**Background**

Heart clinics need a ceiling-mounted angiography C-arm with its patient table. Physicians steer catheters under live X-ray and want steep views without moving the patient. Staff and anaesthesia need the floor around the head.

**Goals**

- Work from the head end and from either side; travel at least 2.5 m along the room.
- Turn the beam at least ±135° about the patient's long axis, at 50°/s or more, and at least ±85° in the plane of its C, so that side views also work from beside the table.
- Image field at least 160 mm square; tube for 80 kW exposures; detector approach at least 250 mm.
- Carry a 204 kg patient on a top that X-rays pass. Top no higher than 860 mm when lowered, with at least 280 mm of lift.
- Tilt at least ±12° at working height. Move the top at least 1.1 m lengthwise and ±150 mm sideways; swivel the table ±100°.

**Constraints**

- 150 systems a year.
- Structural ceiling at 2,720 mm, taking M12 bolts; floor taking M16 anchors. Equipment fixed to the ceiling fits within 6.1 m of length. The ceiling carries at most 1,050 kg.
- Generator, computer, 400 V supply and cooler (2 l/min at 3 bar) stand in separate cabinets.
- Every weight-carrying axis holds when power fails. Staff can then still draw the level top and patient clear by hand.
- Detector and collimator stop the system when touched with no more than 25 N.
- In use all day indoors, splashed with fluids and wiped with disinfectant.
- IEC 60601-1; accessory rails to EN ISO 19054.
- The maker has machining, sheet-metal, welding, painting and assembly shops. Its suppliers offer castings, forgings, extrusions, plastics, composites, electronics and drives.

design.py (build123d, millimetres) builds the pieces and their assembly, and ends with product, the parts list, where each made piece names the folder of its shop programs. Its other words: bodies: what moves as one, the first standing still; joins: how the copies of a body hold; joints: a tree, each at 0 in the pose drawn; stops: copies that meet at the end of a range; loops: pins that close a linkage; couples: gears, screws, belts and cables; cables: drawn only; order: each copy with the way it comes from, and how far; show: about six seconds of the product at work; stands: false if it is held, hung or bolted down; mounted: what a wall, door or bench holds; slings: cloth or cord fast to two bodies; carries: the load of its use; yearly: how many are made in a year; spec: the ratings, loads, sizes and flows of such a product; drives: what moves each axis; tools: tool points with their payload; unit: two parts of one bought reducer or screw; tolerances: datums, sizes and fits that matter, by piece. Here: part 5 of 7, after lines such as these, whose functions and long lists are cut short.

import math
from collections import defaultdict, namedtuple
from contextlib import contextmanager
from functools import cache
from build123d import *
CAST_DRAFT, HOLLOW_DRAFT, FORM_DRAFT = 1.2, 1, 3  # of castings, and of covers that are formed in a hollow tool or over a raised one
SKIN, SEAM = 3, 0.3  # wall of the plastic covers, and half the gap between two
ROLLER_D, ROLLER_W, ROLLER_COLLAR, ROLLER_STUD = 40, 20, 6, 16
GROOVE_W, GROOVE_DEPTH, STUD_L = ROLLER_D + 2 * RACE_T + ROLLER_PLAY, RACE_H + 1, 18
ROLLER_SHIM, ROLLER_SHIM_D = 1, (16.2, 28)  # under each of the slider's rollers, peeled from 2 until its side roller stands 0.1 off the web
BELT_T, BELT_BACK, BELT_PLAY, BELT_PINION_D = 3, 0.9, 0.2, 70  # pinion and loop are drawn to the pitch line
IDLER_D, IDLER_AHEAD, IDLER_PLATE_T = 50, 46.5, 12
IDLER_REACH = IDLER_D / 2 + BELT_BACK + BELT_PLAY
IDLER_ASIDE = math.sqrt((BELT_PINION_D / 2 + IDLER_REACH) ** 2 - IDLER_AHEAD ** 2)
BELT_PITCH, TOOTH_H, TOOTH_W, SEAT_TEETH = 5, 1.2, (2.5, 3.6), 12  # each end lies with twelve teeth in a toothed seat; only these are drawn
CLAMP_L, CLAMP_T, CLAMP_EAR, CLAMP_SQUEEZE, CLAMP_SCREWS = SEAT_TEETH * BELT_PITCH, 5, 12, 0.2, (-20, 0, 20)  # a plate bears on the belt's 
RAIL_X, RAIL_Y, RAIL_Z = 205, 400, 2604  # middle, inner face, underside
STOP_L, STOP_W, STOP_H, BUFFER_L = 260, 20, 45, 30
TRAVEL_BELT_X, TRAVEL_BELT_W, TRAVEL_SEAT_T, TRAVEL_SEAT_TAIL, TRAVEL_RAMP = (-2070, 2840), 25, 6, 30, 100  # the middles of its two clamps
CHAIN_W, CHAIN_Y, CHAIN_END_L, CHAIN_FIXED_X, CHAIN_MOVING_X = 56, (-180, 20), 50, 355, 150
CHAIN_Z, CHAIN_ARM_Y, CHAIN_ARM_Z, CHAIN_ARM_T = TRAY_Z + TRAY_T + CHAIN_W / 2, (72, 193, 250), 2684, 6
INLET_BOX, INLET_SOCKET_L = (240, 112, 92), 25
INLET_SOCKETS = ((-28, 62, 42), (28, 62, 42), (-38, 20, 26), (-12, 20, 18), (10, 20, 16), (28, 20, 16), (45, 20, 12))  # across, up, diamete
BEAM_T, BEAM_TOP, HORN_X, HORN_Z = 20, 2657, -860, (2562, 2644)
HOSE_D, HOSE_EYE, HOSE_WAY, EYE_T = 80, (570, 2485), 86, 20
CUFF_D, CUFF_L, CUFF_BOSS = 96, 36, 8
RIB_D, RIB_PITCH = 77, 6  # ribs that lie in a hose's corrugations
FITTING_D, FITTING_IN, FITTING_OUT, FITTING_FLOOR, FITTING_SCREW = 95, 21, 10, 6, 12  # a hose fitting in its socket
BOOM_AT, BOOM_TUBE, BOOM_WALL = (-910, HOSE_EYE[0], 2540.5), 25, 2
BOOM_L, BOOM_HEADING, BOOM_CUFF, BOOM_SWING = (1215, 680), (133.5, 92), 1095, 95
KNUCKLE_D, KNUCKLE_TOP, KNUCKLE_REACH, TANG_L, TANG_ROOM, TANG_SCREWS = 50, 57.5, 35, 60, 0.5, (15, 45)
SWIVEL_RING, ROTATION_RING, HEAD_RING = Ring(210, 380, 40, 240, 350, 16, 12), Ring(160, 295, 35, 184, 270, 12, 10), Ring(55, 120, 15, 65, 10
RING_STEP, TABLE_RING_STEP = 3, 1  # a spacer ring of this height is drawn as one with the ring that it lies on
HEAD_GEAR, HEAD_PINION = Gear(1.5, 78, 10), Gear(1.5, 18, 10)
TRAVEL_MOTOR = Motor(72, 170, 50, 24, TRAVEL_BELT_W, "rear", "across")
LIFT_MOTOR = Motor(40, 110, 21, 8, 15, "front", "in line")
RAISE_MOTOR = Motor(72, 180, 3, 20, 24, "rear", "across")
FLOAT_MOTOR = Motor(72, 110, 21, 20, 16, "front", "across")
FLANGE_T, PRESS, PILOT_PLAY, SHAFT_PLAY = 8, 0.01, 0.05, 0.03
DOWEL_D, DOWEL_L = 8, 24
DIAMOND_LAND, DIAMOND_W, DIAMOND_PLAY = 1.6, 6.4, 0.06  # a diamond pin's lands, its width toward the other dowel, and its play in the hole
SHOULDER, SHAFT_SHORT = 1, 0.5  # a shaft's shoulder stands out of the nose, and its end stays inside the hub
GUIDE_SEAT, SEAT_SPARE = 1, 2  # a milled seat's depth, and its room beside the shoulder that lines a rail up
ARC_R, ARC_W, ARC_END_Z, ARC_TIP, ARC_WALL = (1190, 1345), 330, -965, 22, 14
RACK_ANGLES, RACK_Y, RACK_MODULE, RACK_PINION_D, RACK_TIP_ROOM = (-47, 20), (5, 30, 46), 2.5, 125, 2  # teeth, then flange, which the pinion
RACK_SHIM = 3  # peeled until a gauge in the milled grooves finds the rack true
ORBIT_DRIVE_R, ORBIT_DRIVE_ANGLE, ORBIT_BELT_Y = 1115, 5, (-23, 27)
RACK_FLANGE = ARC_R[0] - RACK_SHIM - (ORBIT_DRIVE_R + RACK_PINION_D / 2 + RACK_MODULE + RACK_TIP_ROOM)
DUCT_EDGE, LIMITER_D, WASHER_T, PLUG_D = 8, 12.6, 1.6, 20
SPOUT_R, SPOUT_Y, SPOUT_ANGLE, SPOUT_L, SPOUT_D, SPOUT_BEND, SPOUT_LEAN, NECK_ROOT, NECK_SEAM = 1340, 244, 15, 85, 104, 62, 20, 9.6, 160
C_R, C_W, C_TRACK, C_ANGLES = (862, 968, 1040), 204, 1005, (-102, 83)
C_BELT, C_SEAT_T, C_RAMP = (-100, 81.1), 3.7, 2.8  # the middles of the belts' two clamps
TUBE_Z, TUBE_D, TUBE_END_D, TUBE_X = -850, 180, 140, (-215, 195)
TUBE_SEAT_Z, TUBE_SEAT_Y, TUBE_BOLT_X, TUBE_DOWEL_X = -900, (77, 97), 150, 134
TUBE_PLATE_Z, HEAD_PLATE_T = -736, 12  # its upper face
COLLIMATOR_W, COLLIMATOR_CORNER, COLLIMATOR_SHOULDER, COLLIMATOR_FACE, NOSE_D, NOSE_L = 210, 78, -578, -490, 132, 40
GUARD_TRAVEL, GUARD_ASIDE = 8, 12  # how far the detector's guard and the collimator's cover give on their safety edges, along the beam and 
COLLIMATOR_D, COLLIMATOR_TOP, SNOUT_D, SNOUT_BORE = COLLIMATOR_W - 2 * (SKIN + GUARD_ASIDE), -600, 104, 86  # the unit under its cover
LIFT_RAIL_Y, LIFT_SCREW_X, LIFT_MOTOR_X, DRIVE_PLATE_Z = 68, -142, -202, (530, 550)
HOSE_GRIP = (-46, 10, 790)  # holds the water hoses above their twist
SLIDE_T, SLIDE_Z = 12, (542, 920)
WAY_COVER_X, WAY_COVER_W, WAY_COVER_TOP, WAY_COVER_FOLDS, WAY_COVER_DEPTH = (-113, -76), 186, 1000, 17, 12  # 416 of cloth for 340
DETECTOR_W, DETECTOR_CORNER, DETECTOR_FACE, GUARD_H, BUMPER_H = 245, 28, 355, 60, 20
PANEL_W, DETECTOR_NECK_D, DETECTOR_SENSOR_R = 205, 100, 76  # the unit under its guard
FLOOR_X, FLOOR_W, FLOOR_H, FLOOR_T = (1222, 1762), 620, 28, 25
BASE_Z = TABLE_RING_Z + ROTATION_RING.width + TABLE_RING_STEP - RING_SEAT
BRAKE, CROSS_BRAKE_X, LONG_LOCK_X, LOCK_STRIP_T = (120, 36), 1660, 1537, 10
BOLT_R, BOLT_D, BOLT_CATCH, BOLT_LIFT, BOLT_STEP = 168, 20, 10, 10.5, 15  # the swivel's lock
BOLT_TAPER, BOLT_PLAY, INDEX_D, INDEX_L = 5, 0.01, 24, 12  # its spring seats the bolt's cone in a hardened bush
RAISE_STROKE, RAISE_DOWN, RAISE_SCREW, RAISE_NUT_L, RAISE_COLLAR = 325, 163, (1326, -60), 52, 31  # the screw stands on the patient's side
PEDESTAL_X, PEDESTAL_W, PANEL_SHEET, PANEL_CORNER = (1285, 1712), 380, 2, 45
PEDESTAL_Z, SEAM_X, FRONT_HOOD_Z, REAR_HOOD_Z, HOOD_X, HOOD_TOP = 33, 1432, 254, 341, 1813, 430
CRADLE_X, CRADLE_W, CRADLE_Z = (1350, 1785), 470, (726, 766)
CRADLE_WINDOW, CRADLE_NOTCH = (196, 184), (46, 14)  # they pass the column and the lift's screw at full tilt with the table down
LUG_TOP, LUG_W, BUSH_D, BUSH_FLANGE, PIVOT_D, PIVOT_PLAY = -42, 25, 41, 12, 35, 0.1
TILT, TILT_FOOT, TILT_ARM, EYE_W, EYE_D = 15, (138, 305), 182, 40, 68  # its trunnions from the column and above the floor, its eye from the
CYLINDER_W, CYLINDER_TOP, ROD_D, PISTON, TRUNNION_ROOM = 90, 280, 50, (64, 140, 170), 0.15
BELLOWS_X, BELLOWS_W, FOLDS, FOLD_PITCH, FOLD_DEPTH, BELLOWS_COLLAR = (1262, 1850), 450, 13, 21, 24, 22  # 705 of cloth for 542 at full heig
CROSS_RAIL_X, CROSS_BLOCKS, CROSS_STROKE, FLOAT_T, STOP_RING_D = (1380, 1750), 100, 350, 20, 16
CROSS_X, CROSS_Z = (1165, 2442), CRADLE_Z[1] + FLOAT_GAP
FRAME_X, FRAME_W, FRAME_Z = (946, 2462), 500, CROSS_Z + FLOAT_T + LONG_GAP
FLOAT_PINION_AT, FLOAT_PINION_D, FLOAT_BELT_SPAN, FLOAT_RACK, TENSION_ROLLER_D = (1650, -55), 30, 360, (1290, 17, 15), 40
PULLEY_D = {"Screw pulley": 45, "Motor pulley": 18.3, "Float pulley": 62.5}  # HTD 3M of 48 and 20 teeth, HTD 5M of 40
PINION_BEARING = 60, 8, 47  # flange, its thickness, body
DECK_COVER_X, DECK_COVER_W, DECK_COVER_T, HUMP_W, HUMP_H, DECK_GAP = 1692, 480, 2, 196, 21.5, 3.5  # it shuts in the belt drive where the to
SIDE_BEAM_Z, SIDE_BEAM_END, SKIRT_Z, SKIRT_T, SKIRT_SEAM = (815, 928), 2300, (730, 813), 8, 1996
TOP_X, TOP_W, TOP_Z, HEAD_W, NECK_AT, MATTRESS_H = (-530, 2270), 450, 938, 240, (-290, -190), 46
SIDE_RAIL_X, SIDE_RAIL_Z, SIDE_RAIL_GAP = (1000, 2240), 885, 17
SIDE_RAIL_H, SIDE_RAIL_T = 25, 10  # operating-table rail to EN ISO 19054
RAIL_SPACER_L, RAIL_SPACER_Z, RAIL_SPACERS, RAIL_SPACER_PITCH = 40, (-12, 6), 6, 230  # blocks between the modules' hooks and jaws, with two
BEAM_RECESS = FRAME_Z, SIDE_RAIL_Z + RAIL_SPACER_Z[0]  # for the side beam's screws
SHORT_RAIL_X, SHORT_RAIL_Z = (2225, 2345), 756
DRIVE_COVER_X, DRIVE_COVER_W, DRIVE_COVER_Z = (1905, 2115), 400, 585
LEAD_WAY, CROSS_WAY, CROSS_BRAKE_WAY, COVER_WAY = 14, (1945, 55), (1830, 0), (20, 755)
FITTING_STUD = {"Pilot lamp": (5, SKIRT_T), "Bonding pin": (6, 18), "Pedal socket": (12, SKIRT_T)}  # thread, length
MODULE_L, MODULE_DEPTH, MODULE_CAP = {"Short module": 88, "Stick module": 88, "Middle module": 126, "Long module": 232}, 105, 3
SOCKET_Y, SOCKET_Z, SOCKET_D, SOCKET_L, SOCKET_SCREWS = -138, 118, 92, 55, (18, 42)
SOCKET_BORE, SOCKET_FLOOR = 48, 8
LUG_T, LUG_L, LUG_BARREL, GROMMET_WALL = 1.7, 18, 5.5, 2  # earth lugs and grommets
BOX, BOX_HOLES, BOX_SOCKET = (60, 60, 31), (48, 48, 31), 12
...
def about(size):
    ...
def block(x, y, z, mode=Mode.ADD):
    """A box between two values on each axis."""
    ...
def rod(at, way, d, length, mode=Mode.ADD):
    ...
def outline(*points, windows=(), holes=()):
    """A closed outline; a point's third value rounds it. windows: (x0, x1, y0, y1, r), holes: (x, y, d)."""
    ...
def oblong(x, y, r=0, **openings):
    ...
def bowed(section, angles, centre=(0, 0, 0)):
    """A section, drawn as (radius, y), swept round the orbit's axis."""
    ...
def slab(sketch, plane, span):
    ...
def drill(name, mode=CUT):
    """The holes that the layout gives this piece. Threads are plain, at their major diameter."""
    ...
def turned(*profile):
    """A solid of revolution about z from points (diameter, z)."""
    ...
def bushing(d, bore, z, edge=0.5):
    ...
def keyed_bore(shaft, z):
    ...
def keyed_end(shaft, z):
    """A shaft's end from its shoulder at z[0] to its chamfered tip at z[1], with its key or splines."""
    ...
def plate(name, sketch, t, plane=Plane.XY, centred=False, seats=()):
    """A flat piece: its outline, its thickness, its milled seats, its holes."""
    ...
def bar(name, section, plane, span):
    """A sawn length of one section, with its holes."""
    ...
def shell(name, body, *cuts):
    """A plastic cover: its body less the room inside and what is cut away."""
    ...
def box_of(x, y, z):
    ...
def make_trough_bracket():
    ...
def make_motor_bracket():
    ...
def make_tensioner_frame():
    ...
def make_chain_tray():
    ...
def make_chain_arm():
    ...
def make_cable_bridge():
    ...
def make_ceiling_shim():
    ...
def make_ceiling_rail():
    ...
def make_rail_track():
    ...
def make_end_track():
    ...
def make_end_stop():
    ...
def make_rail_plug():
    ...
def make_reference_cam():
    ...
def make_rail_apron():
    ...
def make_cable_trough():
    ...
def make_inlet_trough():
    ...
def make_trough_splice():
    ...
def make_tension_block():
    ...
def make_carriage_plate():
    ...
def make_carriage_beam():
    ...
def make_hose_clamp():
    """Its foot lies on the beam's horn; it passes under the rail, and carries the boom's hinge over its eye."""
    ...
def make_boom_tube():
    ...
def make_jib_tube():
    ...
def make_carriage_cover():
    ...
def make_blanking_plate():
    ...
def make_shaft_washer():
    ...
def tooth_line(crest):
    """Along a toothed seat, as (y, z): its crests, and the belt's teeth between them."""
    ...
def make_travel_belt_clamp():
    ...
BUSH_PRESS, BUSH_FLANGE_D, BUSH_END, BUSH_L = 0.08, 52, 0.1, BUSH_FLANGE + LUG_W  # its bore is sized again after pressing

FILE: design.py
def side_beam_section():
    (low, high), w = SIDE_BEAM_Z, (FRAME_W - TOP_W) / 2
    return outline((w - 7, low, 1), (w, low, 2), (w, BEAM_RECESS[0]), (w - 4, BEAM_RECESS[0] + 1), (w - 4, BEAM_RECESS[1] - 1), (w, BEAM_RECESS[1]), (w, high, 5), (0.5, high, 1), (0.5, high - 8, 1), (w - 8, high - 8, 3),
                   (w - 8, FRAME_Z + FLOAT_T + 4, 3), (0, FRAME_Z + FLOAT_T), (0, FRAME_Z - 2), (w - 7, FRAME_Z - 6, 3))


def make_side_beam():
    return bar("Side beam", side_beam_section(), Plane.YZ, about(SIDE_BEAM_END - FRAME_X[0]))


def make_accessory_rail():
    return bar("Accessory rail", oblong(about(SIDE_RAIL_T), about(SIDE_RAIL_H), 1), Plane.YZ, SIDE_RAIL_X)


def make_short_accessory_rail():
    return bar("Short accessory rail", oblong(about(SIDE_RAIL_T), about(SIDE_RAIL_H), 1), Plane.YZ, SHORT_RAIL_X)


def make_rail_spacer():
    return bar("Rail spacer", oblong(RAIL_SPACER_Z, (0, SIDE_RAIL_GAP)), Plane.YZ, about(RAIL_SPACER_L))


@cache
def end_cover_body(inset):
    """As it is formed: its lower two thirds are trimmed away."""
    with BuildPart() as body:
        extrude(Plane.YZ.offset(SIDE_BEAM_END - 10) * oblong(about(FRAME_W - 2 * inset), (SIDE_BEAM_Z[0] - 220, SIDE_BEAM_Z[1] - 2 - inset), 16 - inset), FRAME_X[1] - SIDE_BEAM_END + 10 - inset, taper=HOLLOW_DRAFT)
        fillet(body.edges().group_by(Axis.X)[-1], 10 - inset)
    return body.part


def deck_section(half, low, gap=0, r=0):
    """The deck cover's outline and what lies under it, down to low, with a gap all over."""
    flange, hump = CROSS_TOP + DECK_COVER_T + gap, CROSS_TOP + HUMP_H + gap
    side = [(half, low, r), (half, flange, r), (HUMP_W / 2 + gap, flange, r), (HUMP_W / 2 + gap, hump, 2 * DECK_COVER_T + gap)]
    return outline(*side, *[(-y, z, r) for y, z, r in side[::-1]])


def carriage_notch():
    return deck_section(FRAME_W / 2 - 7, SIDE_BEAM_Z[0] - 20, DECK_GAP, 3.5)


def end_cover_cuts():
    return box_of((2000, SIDE_BEAM_END + 1), about(800), (500, 1100)), box_of((2000, 2600), about(800), (500, SIDE_BEAM_Z[0])), slab(carriage_notch(), Plane.YZ, (2000, 2600))


def make_frame_end_cover():
    return shell("Frame end cover", end_cover_body, *end_cover_cuts())


@cache
def board_cover_body(inset):
    r, half, depth = (DRIVE_COVER_X[1] - DRIVE_COVER_X[0]) / 2 - inset, DRIVE_COVER_W / 2 - inset, CROSS_Z - DRIVE_COVER_Z - inset
    lean = slope(FORM_DRAFT)
    with BuildPart() as body:
        add(slab(outline((-r, 0), (depth * lean - r, -depth, r - 10), (r - depth * lean, -depth, r - 10), (r, 0)), SIDE_VIEW, about(2 * DRIVE_COVER_W)))
        add(slab(outline((-half, 0), (250 * lean - half, -250), (half - 250 * lean, -250), (half, 0)), Plane.YZ, about(400)), mode=KEEP)
        fillet([e for e in body.edges() if abs(e.center().Y) > half - 20 and e.center().Z < -1], 10 - inset)
        if not inset:
            block(about(2 * r + 6), about(DRIVE_COVER_W + 40), (-SKIN, 0))
    return body.part


def make_board_cover():
    return shell("Board cover", board_cover_body)


def top_plan(inset=0):
    """Narrow under the head, then full width."""
    side = [(TOP_X[0] + inset * 6, HEAD_W / 2 - inset, 50), (NECK_AT[0], HEAD_W / 2 - inset, 40), (NECK_AT[1], TOP_W / 2 - 1 - inset, 50), (TOP_X[1], TOP_W / 2 - 1 - inset, 20)]
    return outline(*side, *[(x, -y, r) for x, y, r in side[::-1]])


def make_mattress():
    with BuildPart() as pad:
        extrude(top_plan(5), MATTRESS_H, taper=FORM_DRAFT)
        fillet(pad.edges().group_by(Axis.Z)[-1], 12)
    return pad.part


def module_section(hollow=True):
    """A control module's case, with the hook and jaw that take the accessory rail."""
    top, bottom, front, wall, rail_t, rail_h = MODULE_TOP, MODULE_BOTTOM, MODULE_DEPTH, MODULE_WALL, SIDE_RAIL_T + 0.3, SIDE_RAIL_H / 2
    case = [(10, bottom, 2), (front, bottom, 16), (front, top, 16)]
    if not hollow:
        return outline(*case, (4, top, 2), (4, -24), (10, -24))
    hook = [(-rail_t - 4, top, 3), (-rail_t - 4, 7), (-rail_t, 7), (-rail_t, rail_h), (0.1, rail_h), (0.1, 7), (4, 7), (4, -7), (0.1, -7), (0.1, -rail_h - 1), (-rail_t - 2, -rail_h - 1), (-rail_t - 2, -rail_h - 11), (10, -rail_h - 11)]
    return outline(*case, *hook) - outline((15, bottom + wall, 2), (front - wall, bottom + wall, 11), (front - wall, top - wall, 11), (9, top - wall, 2), (9, -19), (15, -19))


def module(name):
    return bar(name, module_section(), Plane.XY, (0, MODULE_L[name]))


def make_short_module():
    return module("Short module")


def make_stick_module():
    return module("Stick module")


def make_middle_module():
    return module("Middle module")


def make_long_module():
    return module("Long module")


def make_module_cap():
    return plate("Module cap", module_section(False), MODULE_CAP)


def make_hose_socket():
    with BuildPart() as socket:
        add(turned((SOCKET_BORE, 0), (SOCKET_D, 0), (SOCKET_D, SOCKET_L - 2), (SOCKET_D - 4, SOCKET_L), (HOSE_D + 1, SOCKET_L), (HOSE_D + 1, SOCKET_FLOOR), (SOCKET_BORE, SOCKET_FLOOR)))
        drill("Hose socket")
    return socket.part


def make_module_board():
    return plate("Module board", oblong(about(MODULE_BOARD[0]), about(MODULE_BOARD[1]), holes=[(x, y, 3.2) for x, y, _ in corners(*MODULE_BOARD_HOLES)]), MODULE_BOARD[2])


def make_node_board():
    return plate("Node board", oblong(about(BOARD[0]), about(BOARD[1]), holes=[(x, y, 3.2) for x, y, _ in corners(*BOARD_HOLES)]), BOARD[2])


# ---------------------------------------------------------------- Bought parts


def hexagon(across, z, mode=Mode.ADD):
    r = across / math.sqrt(3)
    add(slab(outline(*[p[:2] for p in circle(2 * r, 6)]), Plane.XY, z), mode=mode)


@cache
def make_screw(kind, d, length):
    head, high, socket = HEADS[kind][d]
    with BuildPart() as screw:
        if kind == "Cap":
            add(turned((0, 0), (head, 0), (head, 0.9 * high), (head - 0.2 * high, high), (0, high)))
        elif kind == "Countersunk":
            add(turned((0, -high), (d, -high), (head, 0), (0, 0)))
        else:
            with BuildSketch(Plane.XZ):
                with BuildLine():
                    Polyline((socket * 0.65, high), (0, high), (0, 0), (head / 2, 0), (head / 2, high / 6))
                    RadiusArc((socket * 0.65, high), (head / 2, high / 6), head * 0.6)
                make_face()
            revolve(axis=Axis.Z)
        rod((0, 0, 0), -Z, d, length)
        hexagon(socket, (-0.6 * high, 1) if kind == "Countersunk" else (0.45 * high, high + 1), CUT)
    return screw.part


def make_set_screw():
    with BuildPart() as screw:
        add(turned((0, -10), (4.8, -10), (6, -9.4), (6, 0), (0, 0)))
        hexagon(3, (-3.5, 1), CUT)
    return screw.part


def make_washer(bore=6.4, d=12):
    return turned((bore, 0), (d, 0), (d, WASHER_T), (bore, WASHER_T))


def make_dowel():
    return turned((0, 0), (DOWEL_D - 1, 0), (DOWEL_D, 1), (DOWEL_D, DOWEL_L - 1), (DOWEL_D - 1, DOWEL_L), (0, DOWEL_L))


def make_diamond_pin():
    """A dowel whose upper half is relieved to two lands, which face along x."""
    d, middle = DOWEL_D - DIAMOND_PLAY, DOWEL_L / 2
    tip = math.sqrt(d ** 2 - DIAMOND_LAND ** 2) / 2 * DIAMOND_W / (DIAMOND_W - DIAMOND_LAND)  # where the flanks would meet
    with BuildPart() as pin:
        add(turned((0, middle), (d, middle), (d, DOWEL_L - 1), (d - 1, DOWEL_L), (0, DOWEL_L)))
        add(slab(outline((-tip, 0), (0, -DIAMOND_W / 2), (tip, 0), (0, DIAMOND_W / 2)), Plane.XY, (middle, DOWEL_L)), mode=KEEP)
        add(turned((0, 0), (DOWEL_D - 1, 0), (DOWEL_D + PRESS, 1), (DOWEL_D + PRESS, middle), (0, middle)))
    return pin.part

def make_track_roller():
    """Stud, collar, load roller, and the side roller that stands out of its face."""
    top = ROLLER_COLLAR + ROLLER_W
    with BuildPart() as roller:
        add(turned((0, -STUD_L), (ROLLER_STUD, -STUD_L), (ROLLER_STUD, 0), (28, 0), (28, ROLLER_COLLAR), (ROLLER_D - 2, ROLLER_COLLAR), (ROLLER_D, ROLLER_COLLAR + 1), (ROLLER_D, top - 1), (ROLLER_D - 2, top), (14, top), (12, top + 1.9), (0, top + 1.9)))
    return roller.part


def make_roller_shim():
    bore, d = ROLLER_SHIM_D
    return turned((bore, 0), (d, 0), (d, ROLLER_SHIM), (bore, ROLLER_SHIM))


def ring_half(name, ring, inner, z):
    """One ring of a crossed roller bearing; the row of rollers is drawn as a ridge on the inner ring."""
    pitch, ridge, middle = (ring.inner + ring.outer) / 2, ring.width / 4, ring.width / 2
    edge, gap, bevel = (ring.bore, -0.1, 1) if inner else (ring.od, 0.1, -1)
    with BuildPart() as part:
        add(turned((edge + 2 * bevel, z[0]), (pitch + 10 * gap, z[0]), (pitch + 10 * gap, middle - ridge), (pitch + gap / 2, middle - ridge), (pitch + gap / 2 + 1.6 * ridge, middle), (pitch + gap / 2, middle + ridge), (pitch + 10 * gap, middle + ridge),
                   (pitch + 10 * gap, z[1]), (edge + 2 * bevel, z[1]), (edge, z[1] - 1), (edge, z[0] + 1)))
        drill(name)
    return part.part


def make_ring(name, ring, inner):
    return ring_half(name, ring, inner, (0, ring.width + RING_STEP * inner))


def make_table_ring(name, inner):
    low = 0 if inner else TABLE_RING_STEP
    return ring_half(name, ROTATION_RING, inner, (low, low + ROTATION_RING.width))


def make_gearmotor(name, motor, ears=0):
    """Gearbox, servo motor, brake, encoder and plug. ears: the thread of the screws that hold its flange."""
    box, up = motor.box, 1 if motor.face == "rear" else -1
    start = facing((box / 2, 0, up * box / 2), X, Y) if motor.lie == "across" else facing((0, 0, -box), -Z, X)
    size, length = 0.84 * box, motor.length
    with BuildPart() as drive:
        add(slab(oblong(about(box), about(box), box / 12), Plane.XY, sorted((0, up * box))))
        if ears:
            add(slab(oblong(about(box), about(box + 4.5 * ears), ears), Plane.XY, sorted((0, up * FLANGE_T))))
        rod((0, 0, shaft_z(motor)), -Z, 0.6 * box, motor.nose)
        add(start * slab(oblong(about(size), about(size), size / 5), Plane.XY, (0, 0.6 * length)))
        add(start * turned((0, 0), (0.96 * size, 0), (0.96 * size, 0.82 * length), (0.7 * size, 0.82 * length), (0.7 * size, 0.95 * length), (0.25 * size, 0.95 * length), (0.25 * size, length), (0, length)))
        add(shaft_core(motor, 0.05), mode=CUT)
        drill(name)
    return drive.part


def shaft_core(motor, play=0):
    """The output shaft inside its gearbox, with the wheel that holds it there."""
    top, d, middle = shaft_z(motor) + SHOULDER, 1.25 * motor.shaft + 1 + play, motor.box / 2 * (1 if motor.face == "rear" else -1)
    wheel, face = 0.62 * motor.box + play, motor.box / 8 + play
    return turned((0, middle - 2 * face), (d, middle - 2 * face), (d, middle - face), (wheel, middle - face), (wheel, middle + face), (d, middle + face), (d, top + play), (0, top + play))


def make_gearmotor_shaft(name, motor):
    shoulder = shaft_z(motor) + SHOULDER
    with BuildPart() as shaft:
        add(shaft_core(motor))
        keyed_end(motor.shaft, (shoulder, shoulder + motor.hub - SHAFT_SHORT))
        drill(name)
    return shaft.part


def make_drive_pinion(d, motor):
    with BuildPart() as wheel:
        add(turned((0, 0), (d - 1, 0), (d, 0.5), (d, motor.hub - 0.5), (d - 1, motor.hub), (0, motor.hub)))
        keyed_bore(motor.shaft, (0, motor.hub))
    return wheel.part


def make_belt_head(name, motor):
    """A plate on the gearbox's face, with the idlers' two axles."""
    top, wing, half = motor.nose, IDLER_ASIDE + 20, motor.box / 2
    end = top + SHOULDER + motor.hub
    with BuildPart() as head:
        add(slab(outline((-half, -half, 6), (half, -half, 6), (wing, IDLER_AHEAD - 10, 10), (wing, IDLER_AHEAD + 17, 10), (-wing, IDLER_AHEAD + 17, 10), (-wing, IDLER_AHEAD - 10, 10)), Plane.XY, (top - IDLER_PLATE_T, top)))
        add(slab(oblong(about(motor.box), about(motor.box), 6), Plane.XY, (0, top)))
        rod((0, 0, 0), Z, 0.6 * motor.box + 0.2, top, CUT)
        for s in SIDES:
            add(Pos(s * IDLER_ASIDE, IDLER_AHEAD) * turned((0, top), (26, top), (26, top + SHOULDER - 0.05), (19.95, top + SHOULDER - 0.05), (19.95, end - 2), (26, end - 2), (26, end), (0, end)))
        drill(name)
    return head.part


def make_idler(motor):
    return turned((20, 0), (IDLER_D, 0), (IDLER_D, motor.hub), (26.2, motor.hub), (26.2, motor.hub - 2.05), (20, motor.hub - 2.05))


def make_belt_loop(motor):
    """The stretch of belt that runs under one idler, round the pinion and under the other."""
    r, x, y = BELT_PINION_D / 2 + BELT_PLAY / 2, IDLER_ASIDE, IDLER_AHEAD
    loop = Circle(r + BELT_BACK) - Circle(r) - outline((0, 0), (2 * x, 2 * y), (-2 * x, 2 * y))
    for s in SIDES:
        bend = Pos(s * x, y) * (Circle(IDLER_REACH - BELT_PLAY / 2) - Circle(IDLER_D / 2 + BELT_PLAY / 2))
        loop += bend & outline((0, 0), (s * x, y), (s * x, 2 * y), (0, 2 * y))
    return slab(loop, Plane.XY, (0, SHOULDER + motor.hub))


def belt_end(crest, foot, width):
    """A belt's end in its seat, and the ramp down to foot, the two corners where it lies on its track again."""
    tip = crest - TOOTH_H
    return slab(outline(foot[0], (-CLAMP_L / 2 - 1, tip), *tooth_line(crest), (CLAMP_L / 2, tip + BELT_T), (-CLAMP_L / 2 - 1, tip + BELT_T), foot[1]), Plane.YZ, about(width))


def make_travel_belt():
    reach = CLAMP_L / 2 + TRAVEL_RAMP
    with BuildPart() as belt:
        block((TRAVEL_BELT_X[0] + reach, TRAVEL_BELT_X[1] - reach), (-RAIL_Y, BELT_T - RAIL_Y), [TRAVEL_BELT_Z + z for z in about(TRAVEL_BELT_W)])
        for at in TRAVEL_ANCHORS:
            add(at * belt_end(TRAVEL_SEAT_T, [(-reach, z) for z in (0, BELT_T)], TRAVEL_BELT_W))
    return belt.part


def make_travel_belt_seat():
    tail = CLAMP_L / 2 + TRAVEL_SEAT_TAIL
    return bar("Travel belt seat", outline(*tooth_line(TRAVEL_SEAT_T)[:-1], (tail, TRAVEL_SEAT_T), (tail, 0), (-CLAMP_L / 2, 0)), Plane.YZ, about(TRAVEL_BELT_W + 2 * CLAMP_EAR))


def make_telescope_rack():
    """Drawn to its pitch line, with a flange for its screws."""
    (y0, y1, y2), r, pitch = RACK_Y, ARC_R[0] - RACK_SHIM, ORBIT_DRIVE_R + (RACK_PINION_D + BELT_PLAY) / 2
    with BuildPart() as segment:
        add(bowed(outline((pitch, y0), (r + y0 * slope(CAST_DRAFT), y0), (r + y2 * slope(CAST_DRAFT), y2), (r - RACK_FLANGE, y2), (r - RACK_FLANGE, y1), (pitch, y1)), RACK_ANGLES))
        drill("Telescope rack")
    return segment.part


def make_orbit_belt():
    r, width = (C_R[2], C_R[2] + BELT_T), C_BELTS_W / 2
    foot = [(-at.Z, -at.X - r[0]) for at in (polar(radius, C_RAMP) for radius in r)]
    with BuildPart() as belt:
        add(bowed(oblong(r, about(width)), (C_BELT[0] + C_RAMP, C_BELT[1] - C_RAMP)))
        for at in C_ANCHORS:
            add(at * belt_end(C_SEAT_T, foot, width))
    return belt.part


def guide_section(guide, play=0):
    w, h, waist = guide.w / 2 + play, guide.h + play, guide.w * 0.14
    side = [(w, -play), (w, 0.3 * guide.h), (w - waist, 0.42 * guide.h), (w - waist, 0.62 * guide.h - play), (w, 0.75 * guide.h - play), (w, h - 1), (w - 1, h)]
    return outline(*side, *[(-y, z) for y, z in side[::-1]])


def make_profile_rail(name, guide, span):
    return bar(name, guide_section(guide), Plane.YZ, about(span + 16))


def make_guide_carriage(name, guide):
    with BuildPart() as carriage:
        add(slab(oblong(about(guide.block_w), (5.5, guide.over), 1), Plane.YZ, about(0.7 * guide.block_l)))
        add(slab(oblong(about(guide.block_w - 2), (6, guide.over - 1), 2), Plane.YZ, about(guide.block_l)))
        add(slab(guide_section(guide, 0.03), Plane.YZ, about(guide.block_l)), mode=CUT)
        drill(name)
    return carriage.part


LIFT_SCREW_D, LIFT_LEAD, LIFT_SCREW_L, RAISE_SCREW_L = 18, 4, 364, RAISE_COLLAR + RAISE_STROKE + RAISE_NUT_L


def make_lift_lead_screw():
    with BuildPart() as screw:
        shoulder = PULLEY_Z - DRIVE_PLATE_Z[1]
        add(turned((0, shoulder + 0.5), (11, shoulder + 0.5), (12 + PRESS, shoulder + 1), (12 + PRESS, 10), (LIFT_SCREW_D, 10), (LIFT_SCREW_D, LIFT_SCREW_L), (0, LIFT_SCREW_L)))
        keyed_end(LIFT_MOTOR.shaft, (shoulder + 0.5, shoulder - LIFT_MOTOR.hub + SHAFT_SHORT))
        drill("Lift lead screw")
    return screw.part


def make_table_ball_screw():
    with BuildPart() as screw:
        add(turned((0, 0), (42, 0), (42, RAISE_COLLAR - 2), (32, RAISE_COLLAR - 1), (32, RAISE_SCREW_L), (0, RAISE_SCREW_L)))
        keyed_bore(RAISE_MOTOR.shaft, (0, RAISE_MOTOR.hub))
        drill("Table ball screw")
    return screw.part


def make_flanged_nut(name, d, body, flange, flange_t, length, flats):
    with BuildPart() as nut:
        add(turned((d, 0), (flange, 0), (flange, flange_t), (body, flange_t), (body, length), (d, length)))
        block(about(flange), about(flats), (0, length), KEEP)
        drill(name)
    return nut.part


def support_ring(play=0):
    """With the collar that the pulley clamps."""
    end = PULLEY_Z - DRIVE_PLATE_Z[1]
    return turned((12, end), (18 + play, end), (18 + play, -8 - play), (24 + play, -8 - play), (24 + play, 2 + play), (18 + play, 2 + play), (18 + play, 10), (12, 10))


def make_screw_support():
    with BuildPart() as housing:
        add(slab(oblong(about(42), about(42), 4), Plane.XY, (0, 10)))
        rod((0, 0, 0), -Z, 32, 16)
        rod((0, 0, -16), Z, 13, 26, CUT)
        add(support_ring(0.05), mode=CUT)
        drill("Screw support")
    return housing.part


def make_pulley(name, motor):
    d, w = PULLEY_D[name], motor.hub
    flange = 2 if motor is LIFT_MOTOR else 0.5
    with BuildPart() as pulley:
        add(turned((0, 0), (d + 4, 0), (d + 4, flange), (d, flange), (d, w - flange), (d + 4, w - flange), (d + 4, w), (0, w)))
        keyed_bore(motor.shaft, (0, w))
        drill(name)
    return pulley.part


def make_endless_belt(first, second, width):
    """Round two pulleys, each given as its x and its name."""
    def loop(grow):
        (a, ra), (b, rb) = ((x, PULLEY_D[name] / 2 + grow) for x, name in (first, second))
        u = (rb - ra) / (a - b)
        v = math.sqrt(1 - u * u)
        with BuildSketch() as face:
            with BuildLine():
                ThreePointArc((a + ra * u, ra * v), (a + ra, 0), (a + ra * u, -ra * v))
                ThreePointArc((b + rb * u, -rb * v), (b - rb, 0), (b + rb * u, rb * v))
                for s in SIDES:
                    Line((a + ra * u, s * ra * v), (b + rb * u, s * rb * v))
            make_face()
        return face.sketch
    return slab(loop(1.5) - loop(0), Plane.XY, (0, width))


def pinion_ring(play=0):
    """The inner ring, which the pinion's end washer clamps against the pulley."""
    bore = FLOAT_MOTOR.shaft
    return turned((bore, PINION_FOOT), (28 + play, PINION_FOOT), (28 + play, -4 - play), (36 + play, -4 - play), (36 + play, 16 + play), (28 + play, 16 + play), (28 + play, FLOAT_PULLEY_Z), (bore, FLOAT_PULLEY_Z))


def make_pinion_bearing():
    flange, t, body = PINION_BEARING
    with BuildPart() as housing:
        add(slab(oblong(about(flange), about(flange), 6), Plane.XY, (-t, 0)))
        rod((0, 0, 0), Z, body, FLOAT_T)
        rod((0, 0, -t), Z, FLOAT_MOTOR.shaft + 2, t + FLOAT_T, CUT)
        add(pinion_ring(0.05), mode=CUT)
        drill("Pinion bearing")
    return housing.part


def make_float_pinion():
    """Drawn to its pitch line, on its shaft."""
    shoulder, top = FLOAT_PULLEY_Z + FLOAT_MOTOR.hub, FRAME_Z - CROSS_Z - 1
    with BuildPart() as shaft:
        add(turned((0, shoulder), (FLOAT_PINION_D, shoulder), (FLOAT_PINION_D, top - 1), (FLOAT_PINION_D - 2, top), (0, top)))
        keyed_end(FLOAT_MOTOR.shaft, (shoulder, FLOAT_PULLEY_Z + 0.5))
        add(turned((0, PINION_FOOT + SHAFT_SHORT), (FLOAT_MOTOR.shaft - 1, PINION_FOOT + SHAFT_SHORT), (FLOAT_MOTOR.shaft - SHAFT_PLAY, PINION_FOOT + 1), (FLOAT_MOTOR.shaft - SHAFT_PLAY, shoulder), (0, shoulder)))
        drill("Float pinion")
    return shaft.part


def make_float_rack():
    """Drawn to its pitch line."""
    length, width, high = FLOAT_RACK
    return bar("Float rack", oblong(about(width), (0, high)), Plane.YZ, about(length))


def make_tension_roller():
    low = FLOAT_PULLEY_Z - FLOAT_T
    return turned((0, -12), (8, -12), (8, 0), (16, 0), (16, low), (TENSION_ROLLER_D, low), (TENSION_ROLLER_D, low + FLOAT_MOTOR.hub), (0, low + FLOAT_MOTOR.hub))


CYLINDER_MOTOR = 80, 64, 250  # beside the barrel: its axis, its size, its end


def make_tilt_cylinder():
    """Gear case with two trunnions, barrel, and the servo motor beside it."""
    half, (aside, size, end), d = RAM_Y + GUIDE_SEAT - BUSH_FLANGE - TRUNNION_ROOM, CYLINDER_MOTOR, PIVOT_D - PIVOT_PLAY
    with BuildPart() as case:
        add(slab(oblong(about(2 * half), about(CYLINDER_W), 8), Plane.XY, about(CYLINDER_W)))
        add(slab(oblong(about(CYLINDER_W), about(CYLINDER_W), 12), Plane.XY, (0, CYLINDER_TOP)))
        add(Pos(aside, 0) * turned((0, 0), (20, 0), (20, CYLINDER_W / 2), (40, CYLINDER_W / 2), (40, 85), (size, 85), (size, end - 25), (0.7 * size, end - 25), (0.7 * size, end - 8), (16, end - 8), (16, end), (0, end)))
        for s in SIDES:
            add(facing((s * half, 0, 0), s * X) * turned((0, 0), (d, 0), (d, BUSH_L - 1), (d - 2, BUSH_L), (0, BUSH_L)))
        rod((0, 0, PISTON[1] + TILT_STROKE[0]), Z, PISTON[0] + 0.05, PISTON[2] - PISTON[1] + TILT_STROKE[1] - TILT_STROKE[0], CUT)
        rod((0, 0, PISTON[2]), Z, ROD_D + 0.05, CYLINDER_TOP, CUT)
    return case.part


def make_tilt_cylinder_rod():
    """With the ball nut as a piston, and a bushed eye."""
    d, low, high = PISTON
    with BuildPart() as ram:
        add(turned((0, low), (d, low), (d, high), (ROD_D, high), (ROD_D, CYLINDER_L - 50), (EYE_W - 4, CYLINDER_L - 48), (EYE_W - 4, CYLINDER_L), (0, CYLINDER_L)))
        rod((-EYE_W / 2, 0, CYLINDER_L), X, EYE_D, EYE_W)
        rod((-EYE_W / 2, 0, CYLINDER_L), X, PIVOT_D, EYE_W, CUT)
    return ram.part


def make_x_ray_tube():
    """The oil-filled housing: anode chamber in the middle, stator and cathode at its ends, port, feet and sockets."""
    (x0, x1), top = TUBE_X, TUBE_PLATE_Z - HEAD_PLATE_T
    with BuildPart() as housing:
        add(facing((0, 0, TUBE_Z), X) * turned((0, x0), (TUBE_END_D, x0, 10), (TUBE_END_D, -115), (TUBE_D, -90, 10), (TUBE_D, 90, 10), (TUBE_END_D, 115), (TUBE_END_D, x1, 10), (0, x1)))
        add(slab(oblong(about(280), about(70), 8), Plane.XY, (TUBE_Z, top)))
        rod((0, 0, top), -Z, HEAD_RING.inner + 21, 8, CUT)
        for e in SIDES:
            block((e * TUBE_BOLT_X - 26, e * TUBE_BOLT_X + 26), about(2 * TUBE_SEAT_Y[1]), (TUBE_SEAT_Z, TUBE_SEAT_Z + 15))
            rod((x0, e * 30, TUBE_Z + 10), -X, 42, 25)
        drill("X-ray tube")
    return housing.part


HEAD_REACH = HEAD_RING.width + RING_STEP + HEAD_GEAR.width  # from a head's plate to what it turns
DETECTOR_NECK = SLIDE_Z[0] - HEAD_PLATE_T - HEAD_REACH


def make_collimator():
    z, face = TUBE_PLATE_Z + HEAD_REACH, COLLIMATOR_FACE - SKIN - BUMPER_H
    with BuildPart() as unit:
        add(turned((0, z), (100, z), (100, z + 6), (COLLIMATOR_D, z + 6, 5), (COLLIMATOR_D, COLLIMATOR_TOP, 5), (SNOUT_D, COLLIMATOR_TOP), (SNOUT_D, face), (0, face)))
        drill("Collimator")
    return unit.part


def make_collimator_bumper():
    with BuildPart() as ring:
        add(bushing(SNOUT_D, SNOUT_BORE, (0, BUMPER_H)))
        drill("Collimator bumper")
    return ring.part


def make_detector_bumper():
    inner = about(DETECTOR_W - 14)
    return plate("Detector bumper", oblong(about(DETECTOR_W + 4), about(DETECTOR_W + 4), DETECTOR_CORNER + 2, windows=[(*inner, *inner, DETECTOR_CORNER - 7)]), BUMPER_H)


def make_way_cover():
    """Folds of U section over the lift's rails and screw, from the slide's top edge to a tab on the C's end."""
    (back, front), half = WAY_COVER_X, WAY_COVER_W / 2

    def section(inset):
        x, y, wall = front - inset, half - inset, 2
        return outline((back, -y), (x, -y), (x, y), (back, y), (back, y - wall), (x - wall, y - wall), (x - wall, wall - y), (back, wall - y))
    pitch = (WAY_COVER_TOP - SLIDE_Z[1]) / WAY_COVER_FOLDS
    end = Rot(0, C_ANGLES[1], 0)
    with BuildPart() as folds:
        loft([Plane.XY.offset(SLIDE_Z[1] + k * pitch / 2) * section(WAY_COVER_DEPTH * (k % 2)) for k in range(2 * WAY_COVER_FOLDS + 1)], ruled=True)
        block((SLIDE_X, front), about(WAY_COVER_W), (SLIDE_Z[1], SLIDE_Z[1] + 2))
        block((back - 5, front), about(WAY_COVER_W), (WAY_COVER_TOP, WAY_COVER_TOP + 2))
        add(end * box_of((-WAY_COVER_TOP - 26, -WAY_COVER_TOP + 2), about(WAY_COVER_W), (3, 6)))
    return folds.part


def make_flat_detector():
    side = about(PANEL_W)
    with BuildPart() as unit:
        add(slab(oblong(side, side, 10), Plane.XY, (DETECTOR_FACE + SKIN + GUARD_TRAVEL, BUMPER_Z + BUMPER_H)))
        rod((0, 0, BUMPER_Z), Z, DETECTOR_NECK_D, DETECTOR_NECK - BUMPER_Z)
        drill("Flat detector")
    return unit.part


def make_tabletop():
    root, inside = FRAME_X[0] - 2, FRAME_Z + FLOAT_T
    with BuildPart() as top:
        add(slab(top_plan(), Plane.XY, (inside, TOP_Z)))
        add(slab(outline((TOP_X[0] - 5, TOP_Z), (TOP_X[0] - 5, TOP_Z - 3), (TOP_X[0] + 45, TOP_Z - 27, 60), (root, inside), (TOP_X[1] + 5, inside), (TOP_X[1] + 5, TOP_Z)), SIDE_VIEW, about(2 * TOP_W)), mode=KEEP)
        drill("Tabletop")
    return top.part


def make_bellows():
    """Coated fabric between two collars."""
    (x0, x1), half, wall = BELLOWS_X, BELLOWS_W / 2, 2
    z0 = HOOD_TOP + 12
    rows = [(HOOD_TOP, BELLOWS_COLLAR), *[(z0 + k * FOLD_PITCH / 2, FOLD_DEPTH * (k % 2 == 0)) for k in range(2 * FOLDS + 1)], (CRADLE_Z[0], BELLOWS_COLLAR)]

    def plan(inset):
        return oblong((x0 + inset, x1 - inset), (inset - half, half - inset), 70 - inset)

    def skin(inset):
        with BuildPart() as solid:
            loft([Plane.XY.offset(z) * plan(d + inset) for z, d in rows], ruled=True)
        return solid.part
    with BuildPart() as folds:
        add(skin(0))
        add(skin(wall + 1), mode=CUT)
        for z, opening in ((HOOD_TOP, oblong((PEDESTAL_X[0] + 4, HOOD_X - 10), about(PEDESTAL_W - 10), 40)), (CRADLE_Z[0] - wall, oblong((CRADLE_X[0] + 22, CRADLE_X[1] - 22), about(BELLOWS_W - 70), 10))):
            add(slab(plan(BELLOWS_COLLAR) - opening, Plane.XY, (z, z + wall)))
        slot = oblong((RAISE_SCREW[0] - 22, CRADLE_X[0] + CRADLE_NOTCH[1]), [RAISE_SCREW[1] + y for y in about(CRADLE_NOTCH[0])], 10)  # for the lift's screw
        add(slab(slot, Plane.XY, (CRADLE_Z[0] - wall, CRADLE_Z[0])), mode=CUT)
    return folds.part


def make_buffer():
    return turned((0, -12), (6, -12), (6, 0), (18, 0), (17, BUFFER_L, 3), (0, BUFFER_L))


def make_plug(d, long):
    return turned((0, -long), (d - 2, -long), (d + 0.6, 2 - long), (d + 0.6, 0), (1.1 * d + 2, 0), (1.1 * d, 1.2), (0, 1.2))


def ribs(first, count):
    """Up a bore that grips a hose, as (diameter, z)."""
    return [(d, first + k * RIB_PITCH + z) for k in range(count) for d, z in ((HOSE_D, -1.5), (RIB_D, -0.5), (RIB_D, 0.5), (HOSE_D, 1.5))]


def make_grommet(d, wall):
    bore, grip = (HOSE_D, ribs(4 - wall, wall // RIB_PITCH)[::-1]) if d == HOSE_WAY else (d - 2 * GROMMET_WALL + 0.4, [])
    return turned((bore, -wall), (d - 1, -wall), (d + 0.6, 1 - wall), (d + 0.6, 0), (d + 6, 0), (d + 5, 1.5), (bore + 1, 1.5), (bore, 1), *grip)


def make_hose_fitting():
    """Its two halves are drawn as one"""
    body, floor = FITTING_D - 0.4, FITTING_FLOOR - FITTING_IN
    with BuildPart() as fitting:
        add(turned((BUNDLE_D, -FITTING_IN), (body - 2, -FITTING_IN), (body, 1 - FITTING_IN), (body, 0), (SPOUT_D, 0), (SPOUT_D, FITTING_OUT, 3), (HOSE_D, FITTING_OUT), *ribs(floor + 9, 3)[::-1], (HOSE_D, floor), (BUNDLE_D, floor)))
        drill("Hose fitting")
    return fitting.part


def make_cable_insert(lines):
    """lines: each cable's place and diameter; its hole is 0.3 tighter."""
    with BuildPart() as insert:
        add(turned((0, -6), (BUNDLE_D - 1, -6), (BUNDLE_D + 0.6, -5), (BUNDLE_D + 0.6, 0), (0, 0)))
        for x, y, d in lines:
            rod((x, y, 0), -Z, d - 0.3, 6, CUT)
    return insert.part


def make_earth_lug():
    with BuildPart() as lug:
        add(slab(outline((-5, -5, 4.9), (6, -5), (11, -2), (11, 2), (6, 5), (-5, 5, 4.9), holes=[(0, 0, 6.4)]), Plane.XY, (0, LUG_T)))
        add(facing((LUG_L, 0, LUG_BARREL / 2), -X) * bushing(LUG_BARREL, 3.8, (0, 8), 0.2))
    return lug.part


def make_connector_box():
    with BuildPart() as box:
        add(slab(oblong(about(BOX[0]), about(BOX[1]), 5), Plane.XY, (0, BOX[2])))
        for x, y, _ in SOCKETS:
            rod((x, y, BOX[2]), Z, 18, BOX_SOCKET)
        drill("Connector box")
    return box.part


def make_inlet_box():
    """A bulkhead in the trough; the cabinets' lines plug into its far end, where its fuses are too."""
    length, width, high = INLET_BOX
    with BuildPart() as box:
        add(slab(oblong(about(width), (0, high), 4), Plane.YZ, about(length)))
        for y, z, d in INLET_SOCKETS:
            rod((-length / 2, y, z), -X, d, INLET_SOCKET_L)
        drill("Inlet box")
    return box.part


def make_chain_end(name, lug):
    with BuildPart() as bracket:
        add(slab(oblong(about(CHAIN_W), about(CHAIN_W), 3), Plane.YZ, about(CHAIN_END_L)))
        if lug:
            low = CHAIN_ARM_Z - CHAIN_Z - 1
            block(about(CHAIN_END_L), (0, CHAIN_ARM_Y[0] + 32 - CHAIN_Y[1]), (low, low + 16))
        rod((-CHAIN_END_L / 2, 0, 0), X, BUNDLE_D, CHAIN_END_L, CUT)
        drill(name)
    return bracket.part


def make_sensor(name):
    with BuildPart() as sensor:
        add(slab(oblong(about(36), about(14), 2), Plane.XY, (0, 12)))
        drill(name)
    return sensor.part


def make_brake(name, high):
    """A potted coil in its case, and the shoe that bears on a plate or a toothed strip."""
    length, width = BRAKE
    with BuildPart() as brake:
        add(slab(oblong(about(length), about(width), 4), Plane.XY, (0, high - 4)))
        add(slab(oblong(about(length - 2), about(width - 2), 3), Plane.XY, (high - 4, high)))
        drill(name)
    return brake.part


def make_lock_strip():
    return bar("Lock strip", oblong(about(20), (0, LOCK_STRIP_T)), Plane.YZ, about(LONG_SPAN))


BOLT_HEAD = 14, 18  # its collar, from the lock's foot

def make_swivel_lock():
    with BuildPart() as case:
        add(slab(oblong(about(BRAKE[0]), about(BRAKE[1]), 4), Plane.XY, (0, BASE_Z - FLOOR_T - 0.5)))
        rod((0, 0, BOLT_HEAD[0] - BOLT_LIFT), Z, BOLT_D + 6 + BOLT_PLAY, BOLT_HEAD[1] - BOLT_HEAD[0] + BOLT_LIFT + 1, CUT)  # 1 to spare, so that the cone seats first
        rod((0, 0, BOLT_HEAD[0]), Z, BOLT_D + BOLT_PLAY, 40, CUT)
        drill("Swivel lock")
    return case.part


def cone_d(deep):
    """The bolt's cone, so deep under the floor plate's face."""
    return BOLT_D - 2 * (deep + 1) * slope(BOLT_TAPER)


def make_swivel_lock_bolt():
    (low, high), face = BOLT_HEAD, BASE_Z - FLOOR_T
    return turned((0, low), (BOLT_D + 6, low), (BOLT_D + 6, high), (BOLT_D, high), (BOLT_D, face - 1), (cone_d(BOLT_CATCH - 1), face + BOLT_CATCH - 1), (cone_d(BOLT_CATCH) - 2, face + BOLT_CATCH), (0, face + BOLT_CATCH))


def make_index_bush():
    d = INDEX_D + 0.03
    return turned((cone_d(INDEX_L), -INDEX_L), (d - 1, -INDEX_L), (d, 1 - INDEX_L), (d, 0), (cone_d(0), 0))


def make_deck_edge():
    return slab(deck_section(DECK_COVER_W / 2, CROSS_Z + 2), Plane.YZ, (0, BUMPER_H))


def make_clinch_nut():
    return turned((4, -0.9), (5.4, -0.9), (5.4, 0), (7.9, 0), (7.9, 2), (4, 2))


def make_nut(d, across, high):
    with BuildPart() as nut:
        hexagon(across, (0, high))
        add(turned((d, 0), (across, 0), (across * 7 / 6, across / 15), (across * 7 / 6, high - across / 15), (across, high), (d, high)), mode=KEEP)
    return nut.part


def make_flange_nut():  # DIN 6923 M10
    with BuildPart() as nut:
        add(make_nut(10, 15, 10))
        add(turned((10, 0), (21.8, 0), (21.8, 1.5), (15, 3), (10, 3)))
    return nut.part


def standoff(across, length, d, stud):
    with BuildPart() as part:
        hexagon(across, (0, length))
        rod((0, 0, 0), -Z, d, stud)
        rod((0, 0, length), -Z, d, min(length - 2, 12), CUT)
    return part.part


def make_board_spacer():
    with BuildPart() as part:
        hexagon(5.5, (0, SPACER_H))
        rod((0, 0, 0), Z, 3, SPACER_H, CUT)
    return part.part


def make_module_plug():
    with BuildPart() as plug:
        add(slab(oblong(about(24), about(76), 6), Plane.XY, (0, 14)))
        rod((0, 0, 0), -Z, LEAD_WAY + 0.6, MODULE_WALL)
        rod((0, 0, -MODULE_WALL), Z, 10.4, MODULE_WALL + 14, CUT)
    return plug.part


def make_fitting(name, *profile):
    d, length = FITTING_STUD[name]
    return turned((0, -length), (d, -length), (d, 0), *profile)


def make_rail_end_stop():
    with BuildPart() as stop:
        add(slab(oblong((-32, SIDE_RAIL_H / 2), about(SIDE_RAIL_T), 3), Plane.XY, (0, 14)))
        rod((0, 0, 0), -Z, 5, 10)
    return stop.part


def make_hose_cuff():
    with BuildPart() as cuff:
        add(bushing(CUFF_D, HOSE_D, about(CUFF_L), 2))
        add(facing((CUFF_D / 2 - 4, 0, 0), X) * turned((0, 0), (20, 0), (20, 14), (8, 14), (8, 22), (26, 24), (26, 34, 3), (0, 34)))
        rod((4 - CUFF_D / 2, 0, 0), -X, 20, CUFF_BOSS + 4)
        drill("Hose cuff")
    return cuff.part


def knuckle_rotor(top, play=0):
    """What turns inside a hinge's barrel, and the neck that leads out of it."""
    with BuildPart() as rotor:
        rod((0, 0, 2.5 - BOOM_TUBE / 2 - play), Z, 30 + 2 * play, top + BOOM_TUBE / 2 - 5 + 2 * play)
        block((0, KNUCKLE_REACH), about(BOOM_TUBE), about(BOOM_TUBE - 8 + 2 * play))
    return rotor.part


def tang():
    """A shoulder, and the plug that goes into the tube and lies on the wall with the screws."""
    inside = BOOM_TUBE / 2 - BOOM_WALL
    with BuildPart() as plug:
        block((KNUCKLE_D / 2 + 2, KNUCKLE_REACH), about(BOOM_TUBE), about(BOOM_TUBE))
        add(slab(oblong((TANG_ROOM - inside, inside), about(2 * inside - 0.2), BOOM_WALL + 1), Plane.YZ, (KNUCKLE_REACH, KNUCKLE_REACH + TANG_L)))
    return plug.part


def make_knuckle(name, top):
    """The barrel; the ends of its slot stop the leaf. The tall one has a foot for the hose clamp, the other a tang."""
    slot = outline((0, 0), *[(KNUCKLE_D * math.cos(a), KNUCKLE_D * math.sin(a)) for a in (math.radians(BOOM_SWING * k / 2) for k in range(-2, 3))])
    with BuildPart() as barrel:
        rod((0, 0, -BOOM_TUBE / 2), Z, KNUCKLE_D, top + BOOM_TUBE / 2)
        if top > BOOM_TUBE:
            block((BOOM_AT[0] - HORN_X + EYE_T, 0), about(KNUCKLE_D - 6), (BOOM_TUBE / 2, top))
        else:
            block((-KNUCKLE_REACH, 0), about(BOOM_TUBE), about(BOOM_TUBE))
            add(Rot(0, 180, 0) * tang())
        add(slab(slot, Plane.XY, about(BOOM_TUBE - 8 + 0.06)), mode=CUT)
        for s in SIDES:
            add(Rot(0, 0, s * BOOM_SWING) * knuckle_rotor(top, 0.03), mode=CUT)
        drill(name)
    return barrel.part


def make_knuckle_leaf(name, top):
    with BuildPart() as leaf:
        add([knuckle_rotor(top), tang()])
        drill(name)
    return leaf.part


def make_tube_plug():
    inside = BOOM_TUBE - 2 * BOOM_WALL + 0.1
    with BuildPart() as plug:
        add(slab(oblong(about(BOOM_TUBE), about(BOOM_TUBE), 2 * BOOM_WALL), Plane.XY, (0, 3)))
        add(slab(oblong(about(inside), about(inside), BOOM_WALL + 0.5), Plane.XY, (-12, 0)))
    return plug.part


def make_cable_holder():
    with BuildPart() as holder:
        add(turned((0, -10), (8, -10), (8, 0), (16, 0), (16, 10), (10, 12), (10, 165), (0, 165)))
        add(slab(oblong(about(124), about(20), 8, holes=[(x, 0, 12) for x in (-48, -24, 24, 48)]), Plane.XY, (150, 168)))
    return holder.part


def make_cable_clamp():
    high = HOSE_GRIP[0] - SLIDE_X - SLIDE_T
    with BuildPart() as clamp:
        add(turned((0, -8), (5, -8), (5, 0), (10, 0), (10, high - 6), (0, high - 6)))
        add(slab(oblong(about(29), (high - 9, high + 9), 8, windows=[(-10.2, 10.2, high - 5, high + 5, 4.9)]), SIDE_VIEW, about(12)))
    return clamp.part


def make_control(*profile):
    return turned((0, -12), (12, -12), (12, 0), *profile)


def make_detector_key():
    with BuildPart() as rocker:
        add(slab(oblong(about(40), about(18), 8), Plane.XY, (0.5, 4)))
        rod((0, 0, 0.5), -Z, 11.85, 12)
    return rocker.part


def make_thumb_screw():
    return turned((0, 0), (6, 0), (6, 36), (28, 36, 2), (28, 50, 2), (0, 50))


def make_touch_screen():
    return slab(outline((-35, 0), (35, 0), (35, 4, 1), (-35, 20, 2)), Plane.YZ, about(190))


def copies(name, piece):
    return [at * piece for at in PLACES[name]]


if __name__ == "__main__":
    assembly = Compound(children=[
        *copies("Ceiling shim", make_ceiling_shim()),  # Ceiling shim
        *copies("Ceiling rail", make_ceiling_rail()),  # Ceiling rail
        *copies("Rail track", make_rail_track()),  # Rail track
        *copies("End track", make_end_track()),  # End track
        *copies("Rail apron", make_rail_apron()),  # Rail apron
        *copies("Chain tray", make_chain_tray()),  # Chain tray
        *copies("Fixed chain end", make_chain_end("Fixed chain end", False)),  # Fixed chain end
        *copies("Carriage plate", make_carriage_plate()),  # Carriage plate
        *copies("Carriage beam", make_carriage_beam()),  # Carriage beam
        *copies("Track roller", make_track_roller()),  # Track roller
        *copies("Roller shim", make_roller_shim()),  # Roller shim
        *copies("Diamond pin", make_diamond_pin()),  # Diamond pin
        *copies("Swivel bearing outer ring", make_ring("Swivel bearing outer ring", SWIVEL_RING, False)),  # Swivel bearing outer ring
        *copies("Swivel bearing inner ring", make_ring("Swivel bearing inner ring", SWIVEL_RING, True)),  # Swivel bearing inner ring
        *copies("Motor bracket", make_motor_bracket()),  # Motor bracket
        *copies("Travel gearmotor", make_gearmotor("Travel gearmotor", TRAVEL_MOTOR, 6)),  # Travel gearmotor
        *copies("Travel gearmotor shaft", make_gearmotor_shaft("Travel gearmotor shaft", TRAVEL_MOTOR)),  # Travel gearmotor shaft
        *copies("Travel belt head", make_belt_head("Travel belt head", TRAVEL_MOTOR)),  # Travel belt head
        *copies("Travel idler", make_idler(TRAVEL_MOTOR)),  # Travel idler
        *copies("Travel pinion", make_drive_pinion(BELT_PINION_D, TRAVEL_MOTOR)),  # Travel pinion
        *copies("Shaft washer", make_shaft_washer()),  # Shaft washer
        *copies("Travel belt loop", make_belt_loop(TRAVEL_MOTOR)),  # Travel belt loop
        *copies("Board standoff", standoff(5.5, STANDOFF_H, 3, 6)),  # Board standoff
        *copies("Node board", make_node_board()),  # Node board
        *copies("Position sensor", make_sensor("Position sensor")),  # Position sensor
        *copies("Chain arm", make_chain_arm()),  # Chain arm
        *copies("Moving chain end", make_chain_end("Moving chain end", True)),  # Moving chain end
        *copies("Hose clamp", make_hose_clamp()),  # Hose clamp
        *copies("Shoulder hinge", make_knuckle("Shoulder hinge", KNUCKLE_TOP)),  # Shoulder hinge
        *copies("Shoulder hinge leaf", make_knuckle_leaf("Shoulder hinge leaf", KNUCKLE_TOP)),  # Shoulder hinge leaf
        *copies("Boom tube", make_boom_tube()),  # Boom tube
        *copies("Elbow hinge", make_knuckle("Elbow hinge", BOOM_TUBE / 2)),  # Elbow hinge
        *copies("Elbow hinge leaf", make_knuckle_leaf("Elbow hinge leaf", BOOM_TUBE / 2)),  # Elbow hinge leaf
        *copies("Jib tube", make_jib_tube()),  # Jib tube
        *copies("Tube plug", make_tube_plug()),  # Tube plug
        *copies("Grommet 86x20", make_grommet(*GROMMETS["Grommet 86x20"])),  # Grommet 86x20
        *copies("Grommet 86x8", make_grommet(*GROMMETS["Grommet 86x8"])),  # Grommet 86x8
        *copies("Carriage cover", make_carriage_cover()),  # Carriage cover
        *copies("Blanking plate", make_blanking_plate()),  # Blanking plate
        *copies("End stop", make_end_stop()),  # End stop
        *copies("Buffer", make_buffer()),  # Buffer
        *copies("Rail plug", make_rail_plug()),  # Rail plug
        *copies("Reference cam", make_reference_cam()),  # Reference cam
        *copies("Tensioner frame", make_tensioner_frame()),  # Tensioner frame
        *copies("Tension block", make_tension_block()),  # Tension block
        *copies("Travel belt", make_travel_belt()),  # Travel belt

        *copies("Travel belt seat", make_travel_belt_seat()),  # Travel belt seat
        *copies("Travel belt clamp", make_travel_belt_clamp()),  # Travel belt clamp
        *copies("Cable bridge", make_cable_bridge()),  # Cable bridge
        *copies("Trough bracket", make_trough_bracket()),  # Trough bracket
        *copies("Cable trough", make_cable_trough()),  # Cable trough
        *copies("Inlet trough", make_inlet_trough()),  # Inlet trough
        *copies("Trough splice", make_trough_splice()),  # Trough splice
        *copies("Inlet box", make_inlet_box()),  # Inlet box
        *copies("Connector box", make_connector_box()),  # Connector box
        *copies("Earth lug", make_earth_lug()),  # Earth lug
